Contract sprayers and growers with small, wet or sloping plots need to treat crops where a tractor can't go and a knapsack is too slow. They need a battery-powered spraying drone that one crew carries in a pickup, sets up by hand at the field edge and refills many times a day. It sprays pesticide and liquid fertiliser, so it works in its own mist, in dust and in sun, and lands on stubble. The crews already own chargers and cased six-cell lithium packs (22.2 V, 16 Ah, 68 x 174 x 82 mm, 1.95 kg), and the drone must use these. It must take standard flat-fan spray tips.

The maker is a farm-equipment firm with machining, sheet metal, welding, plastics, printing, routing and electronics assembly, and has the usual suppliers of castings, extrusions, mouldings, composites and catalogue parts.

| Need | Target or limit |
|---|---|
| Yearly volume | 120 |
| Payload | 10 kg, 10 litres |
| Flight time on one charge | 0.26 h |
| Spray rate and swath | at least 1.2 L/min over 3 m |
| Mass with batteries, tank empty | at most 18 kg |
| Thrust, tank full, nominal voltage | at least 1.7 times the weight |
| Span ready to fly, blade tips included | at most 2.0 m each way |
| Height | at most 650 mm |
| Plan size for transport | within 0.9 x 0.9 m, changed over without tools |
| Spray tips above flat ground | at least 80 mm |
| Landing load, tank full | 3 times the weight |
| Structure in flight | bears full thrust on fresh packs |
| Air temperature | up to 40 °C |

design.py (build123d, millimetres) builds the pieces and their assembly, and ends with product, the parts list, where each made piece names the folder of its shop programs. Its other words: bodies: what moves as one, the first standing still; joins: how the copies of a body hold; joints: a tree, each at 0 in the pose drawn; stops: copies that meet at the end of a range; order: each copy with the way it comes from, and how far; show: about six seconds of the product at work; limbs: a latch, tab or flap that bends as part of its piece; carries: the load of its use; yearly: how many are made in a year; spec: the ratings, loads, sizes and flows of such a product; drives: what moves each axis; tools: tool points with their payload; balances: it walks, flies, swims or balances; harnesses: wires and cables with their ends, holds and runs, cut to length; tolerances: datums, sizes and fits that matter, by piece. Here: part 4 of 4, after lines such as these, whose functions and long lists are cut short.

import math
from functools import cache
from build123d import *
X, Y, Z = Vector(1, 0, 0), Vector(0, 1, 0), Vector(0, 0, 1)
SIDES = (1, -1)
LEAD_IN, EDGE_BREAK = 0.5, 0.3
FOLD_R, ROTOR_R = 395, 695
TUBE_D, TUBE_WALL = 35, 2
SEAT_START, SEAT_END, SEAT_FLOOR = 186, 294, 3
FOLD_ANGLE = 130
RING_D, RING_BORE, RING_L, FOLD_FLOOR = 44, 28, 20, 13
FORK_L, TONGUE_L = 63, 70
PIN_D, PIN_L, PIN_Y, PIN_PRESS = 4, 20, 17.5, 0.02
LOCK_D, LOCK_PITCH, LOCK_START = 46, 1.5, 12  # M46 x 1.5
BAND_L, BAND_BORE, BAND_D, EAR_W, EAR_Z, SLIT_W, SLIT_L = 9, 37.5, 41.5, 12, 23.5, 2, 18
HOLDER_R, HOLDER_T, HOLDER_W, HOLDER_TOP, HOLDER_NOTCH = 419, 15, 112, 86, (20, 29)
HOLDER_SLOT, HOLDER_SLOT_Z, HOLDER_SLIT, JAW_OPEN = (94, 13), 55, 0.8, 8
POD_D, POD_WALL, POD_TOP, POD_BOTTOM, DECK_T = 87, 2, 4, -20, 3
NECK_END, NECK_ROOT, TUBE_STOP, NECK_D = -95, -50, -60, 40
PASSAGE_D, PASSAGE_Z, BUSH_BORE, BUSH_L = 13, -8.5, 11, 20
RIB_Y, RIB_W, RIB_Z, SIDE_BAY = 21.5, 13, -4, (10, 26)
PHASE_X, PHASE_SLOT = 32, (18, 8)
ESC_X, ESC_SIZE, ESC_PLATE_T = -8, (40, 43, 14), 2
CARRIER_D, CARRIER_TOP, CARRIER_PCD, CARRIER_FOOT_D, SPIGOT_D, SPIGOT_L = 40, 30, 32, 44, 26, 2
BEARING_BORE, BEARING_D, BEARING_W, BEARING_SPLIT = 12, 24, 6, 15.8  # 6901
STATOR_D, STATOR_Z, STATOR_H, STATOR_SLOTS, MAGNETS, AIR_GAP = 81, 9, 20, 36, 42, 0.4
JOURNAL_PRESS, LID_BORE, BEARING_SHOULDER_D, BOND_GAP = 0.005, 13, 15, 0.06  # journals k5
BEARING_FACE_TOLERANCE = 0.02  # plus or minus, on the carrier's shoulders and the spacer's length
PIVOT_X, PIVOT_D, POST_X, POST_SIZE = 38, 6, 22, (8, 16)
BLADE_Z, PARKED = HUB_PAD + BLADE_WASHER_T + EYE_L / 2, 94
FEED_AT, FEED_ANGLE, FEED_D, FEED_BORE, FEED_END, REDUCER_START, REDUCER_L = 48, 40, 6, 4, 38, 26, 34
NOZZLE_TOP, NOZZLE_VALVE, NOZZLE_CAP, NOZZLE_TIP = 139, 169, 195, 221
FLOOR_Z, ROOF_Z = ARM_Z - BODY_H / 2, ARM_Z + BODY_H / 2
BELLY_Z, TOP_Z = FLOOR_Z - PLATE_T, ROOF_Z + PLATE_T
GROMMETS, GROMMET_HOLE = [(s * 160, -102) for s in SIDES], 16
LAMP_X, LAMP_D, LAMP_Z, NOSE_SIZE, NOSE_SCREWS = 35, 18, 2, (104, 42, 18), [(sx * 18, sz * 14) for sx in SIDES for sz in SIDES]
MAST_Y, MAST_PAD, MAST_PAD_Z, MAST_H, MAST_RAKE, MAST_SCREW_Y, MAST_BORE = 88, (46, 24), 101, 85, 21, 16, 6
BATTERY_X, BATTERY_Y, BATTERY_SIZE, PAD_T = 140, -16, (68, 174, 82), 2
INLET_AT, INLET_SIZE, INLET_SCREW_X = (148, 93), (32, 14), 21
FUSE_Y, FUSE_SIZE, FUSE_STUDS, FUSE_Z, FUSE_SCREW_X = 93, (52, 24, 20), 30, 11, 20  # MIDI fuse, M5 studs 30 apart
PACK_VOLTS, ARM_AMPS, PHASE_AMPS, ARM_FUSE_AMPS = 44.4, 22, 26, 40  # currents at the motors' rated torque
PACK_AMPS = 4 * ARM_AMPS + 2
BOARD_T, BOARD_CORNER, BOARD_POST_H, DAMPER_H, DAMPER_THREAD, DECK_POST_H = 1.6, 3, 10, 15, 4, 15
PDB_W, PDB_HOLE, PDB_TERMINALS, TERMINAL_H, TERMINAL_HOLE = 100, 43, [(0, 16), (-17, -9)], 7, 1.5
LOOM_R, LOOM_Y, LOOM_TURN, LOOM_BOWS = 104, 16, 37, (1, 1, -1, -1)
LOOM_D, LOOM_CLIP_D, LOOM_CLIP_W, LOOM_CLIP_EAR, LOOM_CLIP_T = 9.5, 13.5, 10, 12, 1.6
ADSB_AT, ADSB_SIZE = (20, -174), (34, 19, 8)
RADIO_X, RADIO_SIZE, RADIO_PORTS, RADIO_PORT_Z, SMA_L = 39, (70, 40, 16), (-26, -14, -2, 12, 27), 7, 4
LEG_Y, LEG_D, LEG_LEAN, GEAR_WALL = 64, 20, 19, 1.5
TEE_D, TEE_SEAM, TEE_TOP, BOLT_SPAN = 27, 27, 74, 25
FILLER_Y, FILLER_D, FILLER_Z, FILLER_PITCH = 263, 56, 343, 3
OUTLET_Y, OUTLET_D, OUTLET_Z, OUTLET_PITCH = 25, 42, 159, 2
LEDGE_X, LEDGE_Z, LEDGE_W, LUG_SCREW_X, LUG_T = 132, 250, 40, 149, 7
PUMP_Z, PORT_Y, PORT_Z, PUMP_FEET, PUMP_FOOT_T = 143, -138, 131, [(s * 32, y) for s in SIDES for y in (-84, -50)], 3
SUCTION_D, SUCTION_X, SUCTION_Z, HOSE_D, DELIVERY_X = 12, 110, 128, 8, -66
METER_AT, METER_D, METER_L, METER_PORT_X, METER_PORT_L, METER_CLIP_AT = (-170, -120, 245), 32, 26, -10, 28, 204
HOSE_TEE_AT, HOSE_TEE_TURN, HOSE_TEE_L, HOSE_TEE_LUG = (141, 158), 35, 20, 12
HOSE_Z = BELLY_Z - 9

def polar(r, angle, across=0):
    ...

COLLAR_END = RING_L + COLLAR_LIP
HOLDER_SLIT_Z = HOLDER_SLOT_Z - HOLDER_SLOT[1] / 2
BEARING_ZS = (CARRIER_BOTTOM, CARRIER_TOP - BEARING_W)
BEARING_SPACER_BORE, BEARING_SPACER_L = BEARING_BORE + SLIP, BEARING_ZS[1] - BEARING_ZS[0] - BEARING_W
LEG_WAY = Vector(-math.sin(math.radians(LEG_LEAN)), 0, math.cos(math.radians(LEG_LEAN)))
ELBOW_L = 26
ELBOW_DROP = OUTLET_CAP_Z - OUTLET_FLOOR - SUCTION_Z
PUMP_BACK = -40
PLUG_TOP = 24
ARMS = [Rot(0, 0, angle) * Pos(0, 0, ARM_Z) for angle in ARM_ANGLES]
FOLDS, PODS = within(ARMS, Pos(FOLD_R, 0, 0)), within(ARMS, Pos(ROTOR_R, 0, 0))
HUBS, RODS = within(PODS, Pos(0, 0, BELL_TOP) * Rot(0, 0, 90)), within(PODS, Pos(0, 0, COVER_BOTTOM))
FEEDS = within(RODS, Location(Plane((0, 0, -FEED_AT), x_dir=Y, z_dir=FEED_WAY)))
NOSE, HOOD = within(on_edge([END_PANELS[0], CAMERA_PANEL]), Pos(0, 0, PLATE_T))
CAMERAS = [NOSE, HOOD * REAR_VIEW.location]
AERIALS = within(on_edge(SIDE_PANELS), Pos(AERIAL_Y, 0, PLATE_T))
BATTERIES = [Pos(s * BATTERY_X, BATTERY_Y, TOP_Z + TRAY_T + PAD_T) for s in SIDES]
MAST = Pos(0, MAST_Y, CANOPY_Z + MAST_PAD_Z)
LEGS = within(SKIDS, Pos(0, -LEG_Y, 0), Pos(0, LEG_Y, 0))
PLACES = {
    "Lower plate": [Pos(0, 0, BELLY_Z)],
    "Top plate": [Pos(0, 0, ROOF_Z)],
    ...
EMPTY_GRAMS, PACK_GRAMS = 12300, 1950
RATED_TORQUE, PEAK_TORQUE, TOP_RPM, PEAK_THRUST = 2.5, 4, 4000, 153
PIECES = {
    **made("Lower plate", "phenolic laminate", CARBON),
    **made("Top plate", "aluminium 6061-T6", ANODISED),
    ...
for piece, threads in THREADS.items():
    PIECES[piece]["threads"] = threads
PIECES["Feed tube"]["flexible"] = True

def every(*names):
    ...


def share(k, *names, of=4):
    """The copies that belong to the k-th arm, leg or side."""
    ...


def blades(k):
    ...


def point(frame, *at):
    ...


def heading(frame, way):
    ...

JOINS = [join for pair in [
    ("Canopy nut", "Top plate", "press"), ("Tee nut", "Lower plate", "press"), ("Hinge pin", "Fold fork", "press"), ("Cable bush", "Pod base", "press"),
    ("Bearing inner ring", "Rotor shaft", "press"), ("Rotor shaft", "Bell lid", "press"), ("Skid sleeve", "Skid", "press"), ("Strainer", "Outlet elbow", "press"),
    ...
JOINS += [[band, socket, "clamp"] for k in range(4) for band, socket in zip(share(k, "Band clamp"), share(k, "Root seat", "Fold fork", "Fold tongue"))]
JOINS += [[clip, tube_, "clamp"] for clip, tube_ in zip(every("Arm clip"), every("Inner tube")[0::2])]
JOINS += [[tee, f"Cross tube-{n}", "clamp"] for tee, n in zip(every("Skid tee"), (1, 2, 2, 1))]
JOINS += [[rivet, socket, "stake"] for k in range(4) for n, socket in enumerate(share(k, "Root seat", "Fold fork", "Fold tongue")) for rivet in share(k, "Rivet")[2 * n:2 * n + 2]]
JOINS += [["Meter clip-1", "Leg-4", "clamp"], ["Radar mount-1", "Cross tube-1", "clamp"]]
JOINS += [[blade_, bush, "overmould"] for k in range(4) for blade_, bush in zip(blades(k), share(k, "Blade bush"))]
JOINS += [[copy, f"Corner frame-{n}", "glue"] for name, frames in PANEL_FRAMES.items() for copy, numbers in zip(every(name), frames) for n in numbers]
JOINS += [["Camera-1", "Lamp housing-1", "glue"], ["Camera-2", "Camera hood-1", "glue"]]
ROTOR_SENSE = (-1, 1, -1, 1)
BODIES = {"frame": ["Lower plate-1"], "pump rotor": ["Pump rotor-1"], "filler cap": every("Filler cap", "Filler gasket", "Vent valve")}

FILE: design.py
JOINTS = [{"name": "pump", "type": "hinge", "on": "frame", "moves": "pump rotor", "at": [0, PORT_Y, PUMP_Z], "axis": [0, 1, 0]},
          {"name": "filler", "type": "screw", "on": "frame", "moves": "filler cap", "at": [0, FILLER_Y, FILLER_Z], "axis": [0, 0, 1], "pitch": FILLER_PITCH,
           "range": [0, 1900], "comes_out": True}]
DRIVES = [{"joint": "pump", "by": ["Pump-1", "Pump rotor-1"], "rated": 0.15, "peak": 0.3, "speed": 21000}]
STOPS, LIMBS = [], []
JAW_ROOT = [-HOLDER_W / 2, HOLDER_SLIT_Z + HOLDER_SLIT / 2, HOLDER_T / 2]
UNLOCKED, UNPARKED, HOLDER_LIFT = TONGUE_L - BAND_L - COLLAR_END, 30, 220
UNSCREWED = 360 * (RING_L - LOCK_START) / LOCK_PITCH
for k, (arm, fold, pod, hub, holder) in enumerate(zip(ARMS, FOLDS, PODS, HUBS, PLACES["Blade holder"])):
    n = k + 1
    BODIES |= {
        f"arm {n}": share(k, "Fold tongue", "Outer tube", "Pod base", "Pod cap", "Cap screw", "Pod cover", "Cover screw", "Motor controller", "Stator carrier", "Carrier screw",
                          "Stator", "Bearing outer ring", "Rod head", "Rod screw", "Drop rod", "Feed tube", "Rod union", "Nozzle body", "Nozzle filter", "Nozzle tip", "Nozzle cap",
                          "Drag ring", "Cable bush", "Controller screw", "Pod pin", "Pod rivet", "Nozzle screw")
        + share(k, "Band clamp")[2:] + share(k, "Band screw")[2:] + share(k, "Rivet")[4:],
        f"collar {n}": share(k, "Lock collar"),
        f"holder {n}": share(k, "Blade holder"),
        f"rotor {n}": share(k, "Bell lid", "Rotor ring", "Magnet set", "Rotor shaft", "Bearing inner ring", "Shaft washer", "Shaft screw", "Hub", "Hub screw", "Blade washer",
                            "Bearing spacer", "Wave washer", "Hub plate", "Plate screw", "Pivot bolt")}
    JOINTS += [
        {"name": f"fold {n}", "type": "hinge", "on": "frame", "moves": f"arm {n}", "at": point(fold, 0, PIN_Y, 0), "axis": [0, 0, 1], "range": [0, FOLD_ANGLE],
         "after": {f"lock {n}.slide": UNLOCKED}, "holds_by": share(k, "Lock collar", "Fold fork")},
        # The collar is a union nut: it screws off the fork, then slides clear and swings with the outer arm
        {"name": f"lock {n}", "type": "turn-slide", "on": f"arm {n}", "moves": f"collar {n}", "at": point(fold, 0, 0, 0), "axis": heading(arm, X),
         "range": {"slide": [0, UNLOCKED], "turn": [0, UNSCREWED]}},
        {"name": f"holder {n}", "type": "slide", "on": f"arm {n}", "moves": f"holder {n}", "at": point(arm, HOLDER_R, 0, 0), "axis": [0, 0, 1], "range": [0, HOLDER_LIFT],
         "after": {f"jaw {n}": JAW_OPEN, f"rotor {n}": UNPARKED}, "loose": True},
        {"name": f"rotor {n}", "type": "hinge", "on": f"arm {n}", "moves": f"rotor {n}", "at": point(pod, 0, 0, STATOR_Z), "axis": [0, 0, ROTOR_SENSE[k]]}]
    DRIVES.append({"joint": f"rotor {n}", "by": share(k, "Stator", "Magnet set"), "rated": RATED_TORQUE, "peak": PEAK_TORQUE, "speed": 6 * TOP_RPM})
    LIMBS.append({"name": f"jaw {n}", "of": f"Blade holder-{n}", "box": [[-HOLDER_W, JAW_ROOT[1], -1], [HOLDER_W, HOLDER_TOP + 1, HOLDER_T + 1]],
                  "at": point(holder, *JAW_ROOT), "axis": heading(holder, Z), "range": [0, JAW_OPEN]})
    STOPS += [*[{"joint": f"fold {n}", "at": angle, "between": share(k, "Fold tongue", "Fold fork")} for angle in (0, FOLD_ANGLE)],
              {"joint": f"lock {n}.slide", "at": 0, "between": share(k, "Lock collar", "Fold tongue")},
              {"joint": f"lock {n}.slide", "at": UNLOCKED, "between": share(k, "Lock collar") + share(k, "Band clamp")[2:]}]
    for letter, s, copy, bush, washer in zip("ab", SIDES, blades(k), share(k, "Blade bush"), share(k, "Blade washer")):
        BODIES[f"blade {n}{letter}"] = [copy, bush]
        JOINTS.append({"name": f"blade {n}{letter}", "type": "hinge", "on": f"rotor {n}", "moves": f"blade {n}{letter}", "at": point(hub, s * PIVOT_X, 0, BLADE_Z),
                       "axis": [0, 0, -s], "range": [0, 2 * PARKED], "holds_by": [washer, copy]})
        STOPS += [{"joint": f"blade {n}{letter}", "at": angle, "between": [copy, f"Hub-{n}"]} for angle in (0, 2 * PARKED)]


# Order of assembly

def put(copies, way, travel):
    return {"put": copies, "from": list(way), "travel": travel}


def fit(copies, travel=20, own=Z):
    """Steps for copies that each come in along an axis of their own."""
    ways = {}
    for copy in copies:
        name, _, number = copy.rpartition("-")
        ways.setdefault(tuple(heading(PLACES[name][int(number) - 1], own)), []).append(copy)
    return [put(alike, way, travel) for way, alike in ways.items()]


def group(name, steps, way, travel):
    return [{"group": name, "steps": steps}, put([f"@{name}"], way, travel)]


def leg_steps(k):
    up, bolts, nuts = heading(LEGS[k], LEG_WAY), share(k, "Leg bolt"), share(k, "Leg nut")
    down = -Vector(up)
    meter = [*group("flow meter", [{"put": ["Meter clip-1"]}, put(["Flow meter-1"], -Y, 20), *fit(every("Meter screw"))], down, METER_CLIP_AT + 20),
             *fit(every("Clip screw")[-1:]), *fit(every("Clip nut")[-1:], 10)]
    leg = [{"put": share(k, "Leg")}, put(share(k, "Tank lug"), up, 110), put(share(k, "Leg socket"), up, 50), *fit(bolts[1:], 35), *fit(nuts[1:], 10),
           *(meter if k == 3 else [])]
    return [*group(f"leg {k + 1}", leg, up, TEE_TOP), *fit(bolts[:1], 35), *fit(nuts[:1], 10)]


def gear_side(k):
    def mine(*names):
        return share(k, *names, of=2)

    return [{"put": mine("Skid")}, *fit(mine("Skid tee")[:1], 230, -Y), *fit(mine("Skid tee")[1:], 230, Y), *fit(mine("Skid bolt"), 35), *fit(mine("Skid nut"), 10),
            *leg_steps(2 * k), *leg_steps(2 * k + 1), *fit(mine("Skid sleeve"), 190, X)]


def pod_steps(k):
    # The glued bell is balanced to ISO 21940 G6.3 with epoxy putty under its lid, which is no step here
    stator = [{"put": share(k, "Stator carrier")}, put(share(k, "Bearing outer ring", "Bearing inner ring")[0::2], -Z, 10),
              put(share(k, "Bearing spacer"), Z, 25), put(share(k, "Bearing outer ring", "Bearing inner ring")[1::2], Z, 10), put(share(k, "Stator"), Z, 30)]
    bell = [{"put": share(k, "Bell lid")}, put(share(k, "Rotor shaft"), Z, 45), put(share(k, "Rotor ring"), -Z, 40), put(share(k, "Magnet set"), -Z, 35)]
    return [{"put": share(k, "Pod base")}, *group(f"stator {k + 1}", stator, Z, 20), *fit(share(k, "Carrier screw"), 35), *group(f"bell {k + 1}", bell, Z, 40),
            *fit(share(k, "Shaft washer"), 30), *fit(share(k, "Shaft screw"), 35), put(share(k, "Motor controller"), -Z, 25), *fit(share(k, "Controller screw"), 25),
            *fit(share(k, "Cable bush"), 60, -Z), *fit(share(k, "Pod pin"), 10)]


def arm_steps(k):
    out, back = heading(ARMS[k], X), heading(ARMS[k], -X)
    bands, screws, rivets_ = share(k, "Band clamp"), share(k, "Band screw"), share(k, "Rivet")
    clip = [] if k % 2 else [put([f"Arm clip-{k // 2 + 1}"], back, 150), *fit([f"Clip screw-{k // 2 + 1}"]), *fit([f"Clip nut-{k // 2 + 1}"], 10)]
    steps = [{"put": share(k, "Fold fork")}, put(share(k, "Fold tongue"), out, 20), put(share(k, "Hinge pin"), Z, 35),
             put(share(k, "Drag ring"), out, 60), put(share(k, "Lock collar"), out, 95),
             put(bands[1:2], back, 15), put(bands[2:], out, 15), put(share(k, "Inner tube"), back, 60), put(share(k, "Outer tube"), out, 65), *fit(screws[1:]),
             *fit(rivets_[2:], 10), *clip, *group(f"pod {k + 1}", pod_steps(k), -Z, 70), put(share(k, "Pod cap"), Z, 45), *fit(share(k, "Cap screw")),
             *fit(share(k, "Pod rivet"), 10)]
    return [put(bands[:1], out, 15), *group(f"arm {k + 1}", steps, out, 115), *fit(screws[:1]), *fit(rivets_[:2], 10),
            put(share(k, "Loom clip"), Z, 20), *fit([f"Loom screw-{k + 5}"])]


def rod_steps(k):
    steps = [{"put": share(k, "Rod head")}, put(share(k, "Drop rod"), -Z, 20), {"put": share(k, "Feed tube"), "in_place": "threaded"}, *fit(share(k, "Rod union"), 15)]
    return [put(share(k, "Pod cover"), -Z, 20), *fit(share(k, "Cover screw")), *group(f"rod {k + 1}", steps, -Z, 20), *fit(share(k, "Rod screw"), 12),
            *[put(share(k, name), -Z, 25) for name in ("Nozzle body", "Nozzle filter", "Nozzle tip", "Nozzle cap")], *fit(share(k, "Nozzle screw"))]


def propeller_steps(k):
    """The two blades are matched to 0.1 g, and the lower one goes in first."""
    washers, pairs = share(k, "Blade washer"), list(zip(blades(k), share(k, "Blade bush")))[::-ROTOR_SENSE[k]]
    mouldings = [step for blade_, bush in pairs for step in group(blade_.lower(), [{"put": [bush]}, put([blade_], Z, 10)], Z, 25)]
    return [*[put(copies, Z, 25) for copies in (share(k, "Hub"), share(k, "Hub screw"), washers[:2])], *mouldings,
            *[put(copies, Z, 25) for copies in (washers[2:], share(k, "Wave washer"), share(k, "Hub plate"), share(k, "Plate screw", "Pivot bolt"))]]


TANK_STEPS = [
    {"put": ["Tank-1"]}, *fit(every("Tank insert", "Lug insert"), 14),
    *fit(every("Filler neck", "Outlet neck"), 10),
    *group("outlet", [{"put": ["Outlet cap-1"]}, put(["Outlet elbow-1"], -Z, 15), put(["Outlet gasket-1"], Z, 20), put(["Strainer-1"], Z, 30)], -Z, 40),
    put(share(0, "Pump damper", of=2), -Z, 10), put(every("Pump", "Pump rotor"), -Z, 30), put(every("Pump sleeve"), -Z, 15), *fit(share(1, "Pump damper", of=2)),
    *fit(every("Pump washer")), *fit(every("Pump screw")), put(["Inlet elbow-1"], X, 20), put(["Pump union-1"], -X, 20)]
CHASSIS_STEPS = [
    {"put": ["Lower plate-1"]}, *fit(every("Tee nut", "Grommet"), 8), put(every("Root seat", "Spacer", "Damper", "Loom post", "Main fuse") + share(0, "Board post", of=2), Z, 20),
    *fit(every("Lower screw", "Fuse screw") + share(0, "Post screw", of=3) + share(0, "Damper screw", "Loom screw", of=2)),
    put(every("Corner frame"), Z, 55), *fit(every("Frame screw")), put(every("Hose tee"), -Z, 20), *fit(every("Tee screw"))]
ROOF_STEPS = [
    {"put": ["Top plate-1"]}, *fit(every("Canopy nut", "Tray nut"), 8), put(every("Battery socket", "Deck post", "Traffic receiver"), Z, 30),
    *fit(every("Inlet screw") + share(1, "Post screw", of=3)), *fit(every("Inlet nut"), 25)]
DECK_STEPS = [
    {"put": ["Avionics deck-1"]}, put(share(1, "Board post", of=2) + ["Radio-1"], Z, 20), *fit(share(2, "Post screw", of=3)), put(["Power module-1"], Z, 20),
    *fit(share(2, "Board screw", of=3))]
NOSE_STEPS = [{"put": ["Lamp housing-1"]}, *fit(every("Lamp") + ["Camera-1"], 30, -Z), *fit(["Nose panel-1"], 10, -Z), *fit(every("Housing screw")[:len(NOSE_SCREWS)])]
CANOPY_STEPS = [{"put": ["Canopy-1"]}, put(["Mast-1"], Z, 20), *fit(every("Mast screw"), 12), *fit(every("Mast nut"), 10), put(["GNSS receiver-1"], Z, 20)]

ORDER = [
    *group("right gear", gear_side(0), X, 50), put(every("Cross tube"), -X, 40),
    *group("radar", [{"put": ["Radar mount-1"]}, put(["Radar-1"], -Z, 20), *fit(every("Radar screw"))], -X, 125), {"put": every("Radar tie"), "in_place": "tied"},
    *group("tank", TANK_STEPS, -X, 60), *group("left gear", gear_side(1), -X, 60), *fit(every("Pinch screw")), *fit(every("Lug washer"), 60), *fit(every("Lug screw"), 60), *fit(every("Pinch nut"), 10),
    *group("chassis", CHASSIS_STEPS, Z, 40), *fit(every("Socket screw")), put(["Distribution board-1"], Z, 50),
    *group("autopilot", [{"put": ["Carrier board-1"]}, put(["Autopilot-1"], Z, 10), *fit(every("Autopilot screw"))], Z, 50),
    *fit(share(0, "Board screw", of=3) + share(1, "Damper screw", of=2)),
    *[step for k in range(4) for step in arm_steps(k)],
    *group("nose", NOSE_STEPS, Z, 55),
    put(every("Side panel", "Tail panel", "Corner panel", "Camera panel"), Z, 55), *fit(every("Aerial socket"), 15, -Z), *fit(every("Aerial nut"), 12), *fit(every("Aerial"), 10),
    *group("rear camera", [{"put": ["Camera hood-1"]}, *fit(["Camera-2"], 30, -Z)], heading(HOOD, Z), 20), *fit(every("Housing screw")[len(NOSE_SCREWS):], 12),
    *group("roof", ROOF_STEPS, Z, 40), *fit(every("Top screw")), *group("deck", DECK_STEPS, Z, 30), *fit(share(1, "Board screw", of=3)),
    *[step for k in range(4) for step in rod_steps(k)],
    put(["Canopy seal-1"], Z, 70), put(every("Seal stop"), Z, 10), *group("canopy", CANOPY_STEPS, Z, 80), *fit(every("Canopy screw")),
    *group("filler", [{"put": ["Filler cap-1"]}, put(every("Filler gasket", "Vent valve"), -Z, 20)], Z, 18),
    put(every("Battery tray"), Z, 100), *fit(every("Tray screw")), put(every("Battery pad"), Z, 100), put(every("Battery"), Z, 110), put(every("Battery bumper"), -Y, 2),
    {"put": every("Battery strap"), "in_place": "threaded"}, {"put": every("Arm strap"), "in_place": "wound"},
    put(every("Battery plug"), Z, 20),
    *[step for k in range(4) for step in propeller_steps(k)], *fit(every("Blade holder"), 90, -Z)]

#
# Rail        Source                                            Volts  Amperes
# VBUS        two packs in series, a 125 A fuse between them    44.4   70 with a full tank, 90 rated, 170 to 210 of the packs' 240 for seconds; a battery plug isolates
# VARM1 to 4  VBUS through a 40 A time-lag fuse each            44.4   17 with a full tank, 22 rated, 42 to 53 for seconds
# VPUMP       VBUS through a 5 A fuse                           44.4   1.4
# VAUX        VBUS through a 3 A fuse, to the power module      44.4   0.5
# +12V        power module                                      12     1.2 of 3
# VLAMP       +12V through a 1 A fuse                           12     0.7
# +5V         power module                                      5      1 of 3
# VRADAR, VFLOW, VGNSS, VADSB: +5V through a switch each, which limits a short to under 1 A and then turns off
#
# Load or sensor         Driver or input                                         Cable
# Rotor motors 1 to 4    80 A sensorless controller in each pod, PWM1 to PWM4    Arm 1 to 4, Phases 1 to 4
# Pump motor             its own controller, PUMP                                Pump
# Lamps                  switch on the carrier board                             Lamp 1 and 2
# Flow meter             counter input FLOW                                      Flow meter
# Terrain radar          CAN transceiver on the carrier board                    Radar
# GNSS and compass       serial port and I2C                                     GNSS
# Traffic receiver       serial port                                             ADS-B
# Current and voltage    analogue inputs                                         Sense
# Cameras and aerials    radio, whose SBUS line also brings the kill command     Camera 1 and 2, Aerial 1 and 2, Radio

# Sockets on the carrier board (x, y, turn), and their nets from pin 1 on
CARRIER_PORTS = {"motor 1": (46.5, -15, 270), "motor 2": (46.5, 15, 270), "motor 3": (-46.5, 15, 90), "motor 4": (-46.5, -15, 90), "pump": (46.5, 0, 270),
                 "flow meter": (-46.5, 0, 90), "supply": (-30, 28.5, 0), "sense": (-10, 28.5, 0), "GNSS": (9, 28.5, 0), "radio": (30, 28.5, 0),
                 "radar": (-29, -28.5, 180), "lamp 1": (4, -28.5, 180), "lamp 2": (-4, -28.5, 180), "ADS-B": (30, -28.5, 180)}
PINOUT = {**{f"motor {n}": [f"PWM{n}", "GND"] for n in (1, 2, 3, 4)}, "pump": ["PUMP", "GND"], "flow meter": ["VFLOW", "FLOW", "GND"],
          "supply": ["+5V", "+5V", "+12V", "+12V", "GND", "GND", "GND", "GND"], "sense": ["CURRENT", "VOLTAGE", "GND"],
          "GNSS": ["VGNSS", "GNSS_TX", "GNSS_RX", "SCL", "SDA", "GND"], "radio": ["+12V", "RADIO_TX", "RADIO_RX", "SBUS", "GND"],
          "radar": ["VRADAR", "CAN_H", "CAN_L", "GND"], "lamp 1": ["VLAMP", "LAMP"], "lamp 2": ["VLAMP", "LAMP"], "ADS-B": ["VADSB", "ADSB_TX", "ADSB_RX", "GND"]}
COLOURS = dict.fromkeys(("+5V", "VRADAR", "VFLOW", "VGNSS", "VADSB"), "red") | {"+12V": "orange", "VLAMP": "orange", "GND": "black"}


def port(name):
    return {"board": "Carrier board-1", "ref": f"J{list(CARRIER_PORTS).index(name) + 1}", "keyed": "by label and length"}


def outlet(number, **more):
    return {"board": "Distribution board-1", "ref": f"J{number}", "keyed": "by label and length", **more}


def end(copy, by, frame, at, out, row, **more):
    return {"on": copy, "by": by, "at": point(frame, *at), "out": heading(frame, out), "row": heading(frame, row), **more}


def tie(copy, frame, at, along=X):
    return {"tie": copy, "at": point(frame, *at), "along": heading(frame, along)}


def taped(at, along, plate="Lower plate-1"):
    return {"by": "tape", "on": plate, "at": at, "along": list(along)}


def signals(name):
    """The contacts of a JST GH plug take insulation of 0.76 to 1.0 mm, hence PTFE."""
    return [[net, f"a.{pin}", f"b.{pin}", f"AWG26 PTFE {COLOURS.get(net, 'white')}", 0.5 if net in COLOURS else 0.01] for pin, net in enumerate(PINOUT[name], 1)]


def link(name, after, a, b, way, holds=None, cover=None, **contents):
    """A harness without branches; way: free lengths, points and holds from a to b."""
    run = {"via": ["a", *way, "b"]} | ({"cover": cover} if cover else {})
    return {"name": name, "after": after, "ends": {"a": a, "b": b}, "holds": holds or {}, "runs": [run], **contents}


def cable(kind, d, **more):
    return [{"kind": kind, "d": d, "from": "a", "to": "b", **more}]


def sensor_cable(name, d):
    cores = [[net, str(pin), str(pin), COLOURS.get(net, "white"), 0.3 if net in COLOURS else 0.01] for pin, net in enumerate(PINOUT[name], 1)]
    return cable(f"{len(cores)}x0.08 screened cable", d, cores=cores)


def arm_loom(k):
    """Gripped by a clip in the body and by the bush in the pod. Its spiral wrap takes the chafe, and springs it back into the bow inside the body as the arm unfolds."""
    n, arm, pod, bow, clip = k + 1, ARMS[k], PODS[k], LOOM_BOWS[k], PLACES["Loom clip"][k]
    face = ESC_X - ESC_SIZE[0] / 2
    pins = {pin: point(pod, face, y, PASSAGE_Z + z) for pin, y, z in (("+", 2.5, 0.5), ("-", -2.5, 0.5), ("S", 0.7, -3), ("G", -0.7, -3))}
    floor = {"floor": taped([bow * 80, -10, FLOOR_Z + 1], Y)} if n in (2, 3) else {}
    holds = {"clip": {"by": f"Loom clip-{n}", "at": point(clip, 0, 0, LOOM_CLIP_D / 2), "along": heading(clip, X)},
             "bush": {"by": f"Cable bush-{n}", "at": point(pod, TUBE_STOP + BUSH_L / 2, 0, PASSAGE_Z), "along": heading(pod, X)}}
    way = [point(arm, 140, 42 * bow, -4), point(arm, 190, 0, 0), point(arm, FOLD_R, 0, 0), point(pod, NECK_END, 0, PASSAGE_Z)]
    return {"name": f"Arm {n}", "after": f"@arm {n}",
            "ends": {"pod": end(f"Motor controller-{n}", "lead", pod, (face, 0, PASSAGE_Z), -X, Y, pins=pins), "power": outlet(n, fitted_in_place=True), "signal": port(f"motor {n}")},
            "holds": holds | floor,
            "runs": [{"via": ["clip", 590, *way, "bush"], "cover": "spiral"}, ["bush", 22, "pod"],
                     ["power", 40, "clip"], ["signal", 125, "floor", 105, "clip"] if floor else ["signal", 105, "clip"]],
            "wires": [[f"VARM{n}", "power.2", "pod.+", "AWG12 silicone red", ARM_AMPS], ["GND", "power.1", "pod.-", "AWG12 silicone black", ARM_AMPS],
                      [f"PWM{n}", "signal.1", "pod.S", "AWG26 PTFE white", 0.01], ["GND", "signal.2", "pod.G", "AWG26 PTFE black", 0.01]]}


def phase_leads(k):
    n, pod = k + 1, PODS[k]
    return link(f"Phases {n}", f"Motor controller-{n}", end(f"Stator-{n}", "lead", pod, (PHASE_X, 0, STATOR_Z - 2.5), -Z, Y, pitch=5),
                end(f"Motor controller-{n}", "solder", pod, (ESC_X + ESC_SIZE[0] / 2, 0, RIB_Z - 7), X, Y, pitch=5), [30],
                wires=[[phase, f"a.{pin}", f"b.{pin}", f"AWG12 silicone {colour}", PHASE_AMPS] for pin, (phase, colour) in enumerate(zip("UVW", ("blue", "yellow", "orange")), 1)])


def battery_lead(k):
    n, nets = k + 1, ("VBAT", "VMID", "GND")[k:k + 2]
    plug = end(f"Battery socket-{n}", "XT90", PLACES["Battery plug"][k], (0, 0, PLUG_TOP), Z, X, drawn=f"Battery plug-{n}", amps=110, mm2=16,
               keyed="by its side")
    pack = end(f"Battery-{n}", "lead", BATTERIES[k], (SIDES[k] * (INLET_AT[0] - BATTERY_X), BATTERY_SIZE[1] / 2, 65), Y, X, pitch=10)
    return link(f"Battery {n}", f"Battery plug-{n}", pack, plug, [62],
                wires=[[net, f"a.{pin}", f"b.{pin}", f"AWG6 silicone {colour}", PACK_AMPS] for pin, (net, colour) in enumerate(zip(nets, ("red", "black")), 1)])


def inlet_lug(k, side):
    return end(f"Battery socket-{k + 1}", "solder", PLACES["Battery socket"][k], (-SIDES[k] * INLET_SIZE[0] / 2, side * INLET_SIZE[1] / 4, -16), -SIDES[k] * X, Y)


def fuse_stud(k):
    return end("Main fuse-1", "ring M5", PLACES["Main fuse"][0], (SIDES[k] * FUSE_STUDS / 2, 0, FUSE_Z), SIDES[k] * X, Z)


def terminal(k):
    """Screwed down through the hatch, so that the top plate comes off with its leads."""
    return outlet(5 + k, by="ring M5", at=point(PLACES["Distribution board"][0], *PDB_TERMINALS[k], BOARD_T + TERMINAL_H), out=list(SIDES[k] * X), row=list(Z))


def main_lead(name, net, colour, a, b, way):
    return link(name, "@roof", a, b, way, wires=[[net, "a.1", "b.1", f"AWG6 silicone {colour}", PACK_AMPS]])


def radio_port(k, by):
    return end("Radio-1", by, PLACES["Radio"][0], (RADIO_PORTS[k], RADIO_SIZE[1] / 2 + (SMA_L if by == "SMA" else 0), RADIO_PORT_Z), Y, X, keyed="by label")


def hose(name, a, b, way, holds=None, d=HOSE_D):
    return link(name, "Nozzle cap-4", a, b, way, holds, cables=cable(f"black PU hose {d}x{round(2 * d / 3)}", d))


def nipple(name, k, at, out):
    return end(f"{name}-{k + 1}", "fitting", PLACES[name][k], at, out, Z if out in (X, -X) else X)


def tee_port(k, way):
    return nipple("Hose tee", k, way * HOSE_TEE_L, way)


def arm_hose(k, start, way, holds=()):
    """Tied under the arm, with slack under the fold."""
    n, arm = k + 1, ARMS[k]
    seats = [("root", share(k, "Band clamp")[0], SEAT_END - BAND_L / 2, BAND_D, 40 if k else -30), ("fold", f"Outer tube-{n}", 488, TUBE_D, 0),
             ("pod", f"Outer tube-{n}", 563, TUBE_D, 0)]
    ties = {name: tie(copy, arm, (r, *polar((d + HOSE_D) / 2, turn - 90))) for name, copy, r, d, turn in seats}
    way = [*way, "root", 204 if k else 208, point(arm, FOLD_R + 10, 6, -38), "fold", 76, "pod", 93]
    return hose(f"Nozzle hose {n}", start, nipple("Rod union", k, (0, 0, REDUCER_L), Z), way, ties | dict(holds))


def leg_tie(k, station, d):
    """On the front of a front leg."""
    return tie(f"Leg-{k + 1}", LEGS[k], LEG_WAY * station + Y * (1 if k else -1) * ((LEG_D + d) / 2 + 0.2), LEG_WAY)


HARNESSES = [
    *[harness(k) for harness in (arm_loom, phase_leads) for k in range(4)], battery_lead(0), battery_lead(1),
    *[main_lead(name, net, colour, inlet_lug(k, -1), terminal(k), [145, [SIDES[k] * 62, 35, 368], [SIDES[k] * 85, 72, 368]])
      for k, (name, net, colour) in enumerate((("Plus lead", "VBAT", "red"), ("Minus lead", "GND", "black")))],
    *[main_lead(f"Series link {k + 1}", "VMID", "blue", inlet_lug(k, 1), fuse_stud(k), [110]) for k in range(2)],
    link("Module feed", "@deck", outlet(8), {"board": "Power module-1", "ref": "J1"}, [150, [-30, -60, 445]], cover="twisted",
         wires=[["VAUX", "a.2", "b.2", "AWG20 silicone red", 0.5], ["GND", "a.1", "b.1", "AWG20 silicone black", 0.5]]),
    link("Supply", "@deck", port("supply"), {"board": "Power module-1", "ref": "J2"}, [115, [-26, -62, 405]], cover="braid", wires=signals("supply")),
    link("Sense", "@autopilot", port("sense"), outlet(9), [130], cover="twisted", wires=signals("sense")),
    link("Radio", "@deck", port("radio"), radio_port(0, "JST GH 5"), [75], cover="twisted", wires=signals("radio")),
    link("GNSS", "@canopy", port("GNSS"), end("GNSS receiver-1", "lead", PLACES["GNSS receiver"][0], (0, 0, 0), -Vector(0, MAST_RAKE, MAST_H).normalized(), X),
         [390, [5, -50, 420], [0, 50, 435], point(MAST, 0, 0, 0)], cables=sensor_cable("GNSS", 3.5)),
    link("Camera 1", "@deck", end("Camera-1", "lead", NOSE, (0, 0, 0), -Z, X), radio_port(1, "JST GH 6"), [70, "roof", 150, [40, -120, 372], [42, -70, 372]],
         {"roof": taped([28, -152, ROOF_Z - 1.7], [0.6, 0.8, 0], "Top plate-1")}, cables=cable("USB cable", 3, amps=0.2)),
    link("Camera 2", "@deck", end("Camera-2", "lead", CAMERAS[1], (0, 0, 0), -Z, X), radio_port(2, "JST GH 6"), [100, "rear", 135, "front", 120],
         {"rear": taped([80, 105, ROOF_Z - 1.7], -Y, "Top plate-1"), "front": taped([77, -26, ROOF_Z - 1.7], [-0.3, -0.95, 0], "Top plate-1")},
         cables=cable("USB cable", 3, amps=0.2)),
    link("Aerial 1", "@deck", end("Aerial socket-1", "lead", AERIALS[0], (0, 0, -8), -Z, X), radio_port(4, "SMA"), [100, "roof", 100],
         {"roof": taped([84, -8, ROOF_Z - 1.1], [-0.8, -0.6, 0], "Top plate-1")}, cables=cable("coax", 1.8)),
    link("Aerial 2", "@deck", end("Aerial socket-2", "lead", AERIALS[1], (0, 0, -8), -Z, X), radio_port(3, "SMA"), [110, "roof", 145, [-20, -40, 395]],
         {"roof": taped([-78, -35, ROOF_Z - 1.1], X, "Top plate-1")}, cables=cable("coax", 1.8)),
    link("ADS-B", "@roof", port("ADS-B"), end("Traffic receiver-1", "lead", PLACES["Traffic receiver"][0], (0, ADSB_SIZE[1] / 2, ADSB_SIZE[2] / 2), Y, X, pitch=1.25),
         [75, [25, -130, ROOF_Z]], cover="twisted", wires=signals("ADS-B")),
    *[link(f"Lamp {n}", "@nose", port(f"lamp {n}"), end(f"Lamp-{n}", "lead", place, (0, 0, 0), -Z, X, pitch=2), [78], cover="twisted", wires=signals(f"lamp {n}"))
      for n, place in enumerate(PLACES["Lamp"], 1)],
    link("Flow meter", "@autopilot", port("flow meter"), end("Flow meter-1", "lead", Pos(METER_AT), Vector(1, 0, 1).normalized() * METER_D / 2, Vector(0.6, 0, 0.8), Y),
         [280, [-110, -118, 368], [-158, -104, BELLY_Z]], cables=sensor_cable("flow meter", 3)),
    link("Radar", "@autopilot", port("radar"), end("Radar-1", "lead", PLACES["Radar"][0], (-44, -21, -3.5), -X, Y),
         [385, [-100, -140, 371], [-162, -101, BELLY_Z], [-174, -94, 245], [-182, -88, 205], "upper", 51, "lower", 90],
         {"upper": leg_tie(3, 145, 3.5), "lower": leg_tie(3, 95, 3.5)}, cables=sensor_cable("radar", 3.5)),
    {"name": "Pump", "after": "@autopilot",
     "ends": {"pump": end("Pump-1", "lead", PLACES["Pump"][0] * Rot(0, -25, 0), (24, PUMP_BACK - 4, 0), X, Y, pitch=2), "power": outlet(7), "signal": port("pump")},
     "holds": {"leg": leg_tie(0, 208, 5), "floor": taped([72, -36, FLOOR_Z + 2.2], [-0.8, 0.6, 0]), "fork": {"at": [125, -98, 368], "along": [-1, 0, 0]}},
     "runs": [{"via": ["pump", 218, [65, -44, 172], [145, -56, 160], [190, -72, 178], "leg", 180, [178, -92, 265], [*GROMMETS[0], BELLY_Z], "fork"], "cover": "sleeve"},
              ["fork", 100, [100, -68, 366], "floor", 115, "power"], ["fork", 100, "signal"]],
     "wires": [["VPUMP", "power.2", "pump.1", "AWG20 silicone red", 1.4], ["GND", "power.1", "pump.2", "AWG20 silicone black", 1.4],
               ["PUMP", "signal.1", "pump.3", "AWG26 PTFE white", 0.01], ["GND", "signal.2", "pump.4", "AWG26 PTFE black", 0.01]]},
    hose("Suction hose", nipple("Outlet elbow", 0, (ELBOW_L, 0, -ELBOW_DROP), X), nipple("Inlet elbow", 0, (0, ELBOW_L, 0), Y), [185], d=SUCTION_D),
    hose("Delivery hose", nipple("Pump union", 0, (0, 0, REDUCER_L), Z), nipple("Flow meter", 0, (METER_PORT_X, 0, -METER_PORT_L), -Z), [135]),
    hose("Meter hose", nipple("Flow meter", 0, (METER_PORT_X, 0, METER_PORT_L), Z), tee_port(0, X), [70]),
    hose("Front hose", tee_port(0, -X), tee_port(1, X), [127, "belly", 127], {"belly": taped([0, -182, BELLY_Z - HOSE_D / 2 - 0.2], X)}),
    hose("Side hose", tee_port(1, -X), tee_port(2, X), [312, [179, -LEG_Y, HOSE_Z], [179, LEG_Y, HOSE_Z]]),
    arm_hose(0, tee_port(1, Y), [63]), arm_hose(1, tee_port(2, Y), [63]), arm_hose(3, tee_port(0, Y), [63]),
    arm_hose(2, tee_port(2, -X), [195, "belly", 180], {"belly": taped([-62, 160, BELLY_Z - HOSE_D / 2 - 0.2], X)})]



def all_arms(joint, value):
    return {joint.format(n): value for n in (1, 2, 3, 4)}


def collars(turn, slide, seconds):
    return {"move": all_arms("lock {}.turn", turn) | all_arms("lock {}.slide", slide), "seconds": seconds}


SHOW = [{"move": all_arms("jaw {}", JAW_OPEN), "seconds": 0.2}, {"move": all_arms("rotor {}", UNPARKED), "seconds": 0.3},
        {"move": all_arms("holder {}", HOLDER_LIFT), "seconds": 0.4}, {"move": all_arms("rotor {}", 0), "seconds": 0.3},
        collars(UNSCREWED, RING_L - LOCK_START, 0.3), collars(UNSCREWED, UNLOCKED, 0.15),
        {"move": all_arms("fold {}", FOLD_ANGLE), "seconds": 0.9}, {"move": all_arms("fold {}", 0), "seconds": 0.9},
        collars(UNSCREWED, RING_L - LOCK_START, 0.15), collars(0, 0, 0.3),
        {"move": all_arms("blade {}a", PARKED) | all_arms("blade {}b", PARKED), "seconds": 0.7},
        {"move": all_arms("rotor {}", 1800) | {"pump": 1800}, "seconds": 3, "steady": True}]

FLOWS = [{"of": "water", "bar": 0, "in": [0, 0, LEDGE_Z], "out": [ELBOW_L - 2, OUTLET_Y, SUCTION_Z]},
         *[{"of": "water", "bar": 3, "in": point(feed, 0, 0, REDUCER_START + REDUCER_L - 2), "out": point(rod, 0, 0, 6 - NOZZLE_TIP), "bore": 3} for feed, rod in zip(FEEDS, RODS)]]

# The spacer is as long as the carrier's shoulders lie apart, within the bearings' end play
TOLERANCES = {
    "Bearing spacer": {"general": "ISO 2768-mK", "datums": [[BEARING_SHOULDER_D / 2 - LEAD_IN, 0, 0], [BEARING_SPACER_BORE / 2, 0, BEARING_SPACER_L / 2]],
                       "features": [{"at": [BEARING_SHOULDER_D / 2 - LEAD_IN, 0, BEARING_SPACER_L], "place": BEARING_FACE_TOLERANCE}]},
    "Stator carrier": {"general": "ISO 2768-mK", "datums": [[CARRIER_D / 2, 0, POD_TOP], [(SPIGOT_D - 0.05) / 2, 0, POD_TOP - SPIGOT_L / 2]],
                       "features": [{"at": [BEARING_D / 2 - LEAD_IN, 0, z], "place": BEARING_FACE_TOLERANCE} for z in (BEARING_ZS[0] + BEARING_W, BEARING_ZS[1])]}}

product = {
    "name": "Crop-spraying quadcopter, 10 litres",
    "yearly": 120,
    "pieces": PIECES,
    "bodies": BODIES,
    "joins": JOINS,
    "joints": JOINTS,
    "stops": STOPS,
    "limbs": LIMBS,
    "drives": DRIVES,
    "tools": [{"on": "Tank-1", "at": [0, 0, LEDGE_Z], "payload_kg": 10}],
    "carries": [{"on": ["Tank-1"], "newtons": 100}],
    "balances": True,
    "harnesses": HARNESSES,
    "tolerances": TOLERANCES,
    "order": ORDER,
    "show": SHOW,
    "spec": {"grams": EMPTY_GRAMS + 2 * PACK_GRAMS, "volts": PACK_VOLTS, "watts": 2550, "run_hours": 0.26, "flows": FLOWS,
             "loads": [{"on": "Hub-1", "newtons": PEAK_THRUST, "way": [0, 0, 1]}]},
}
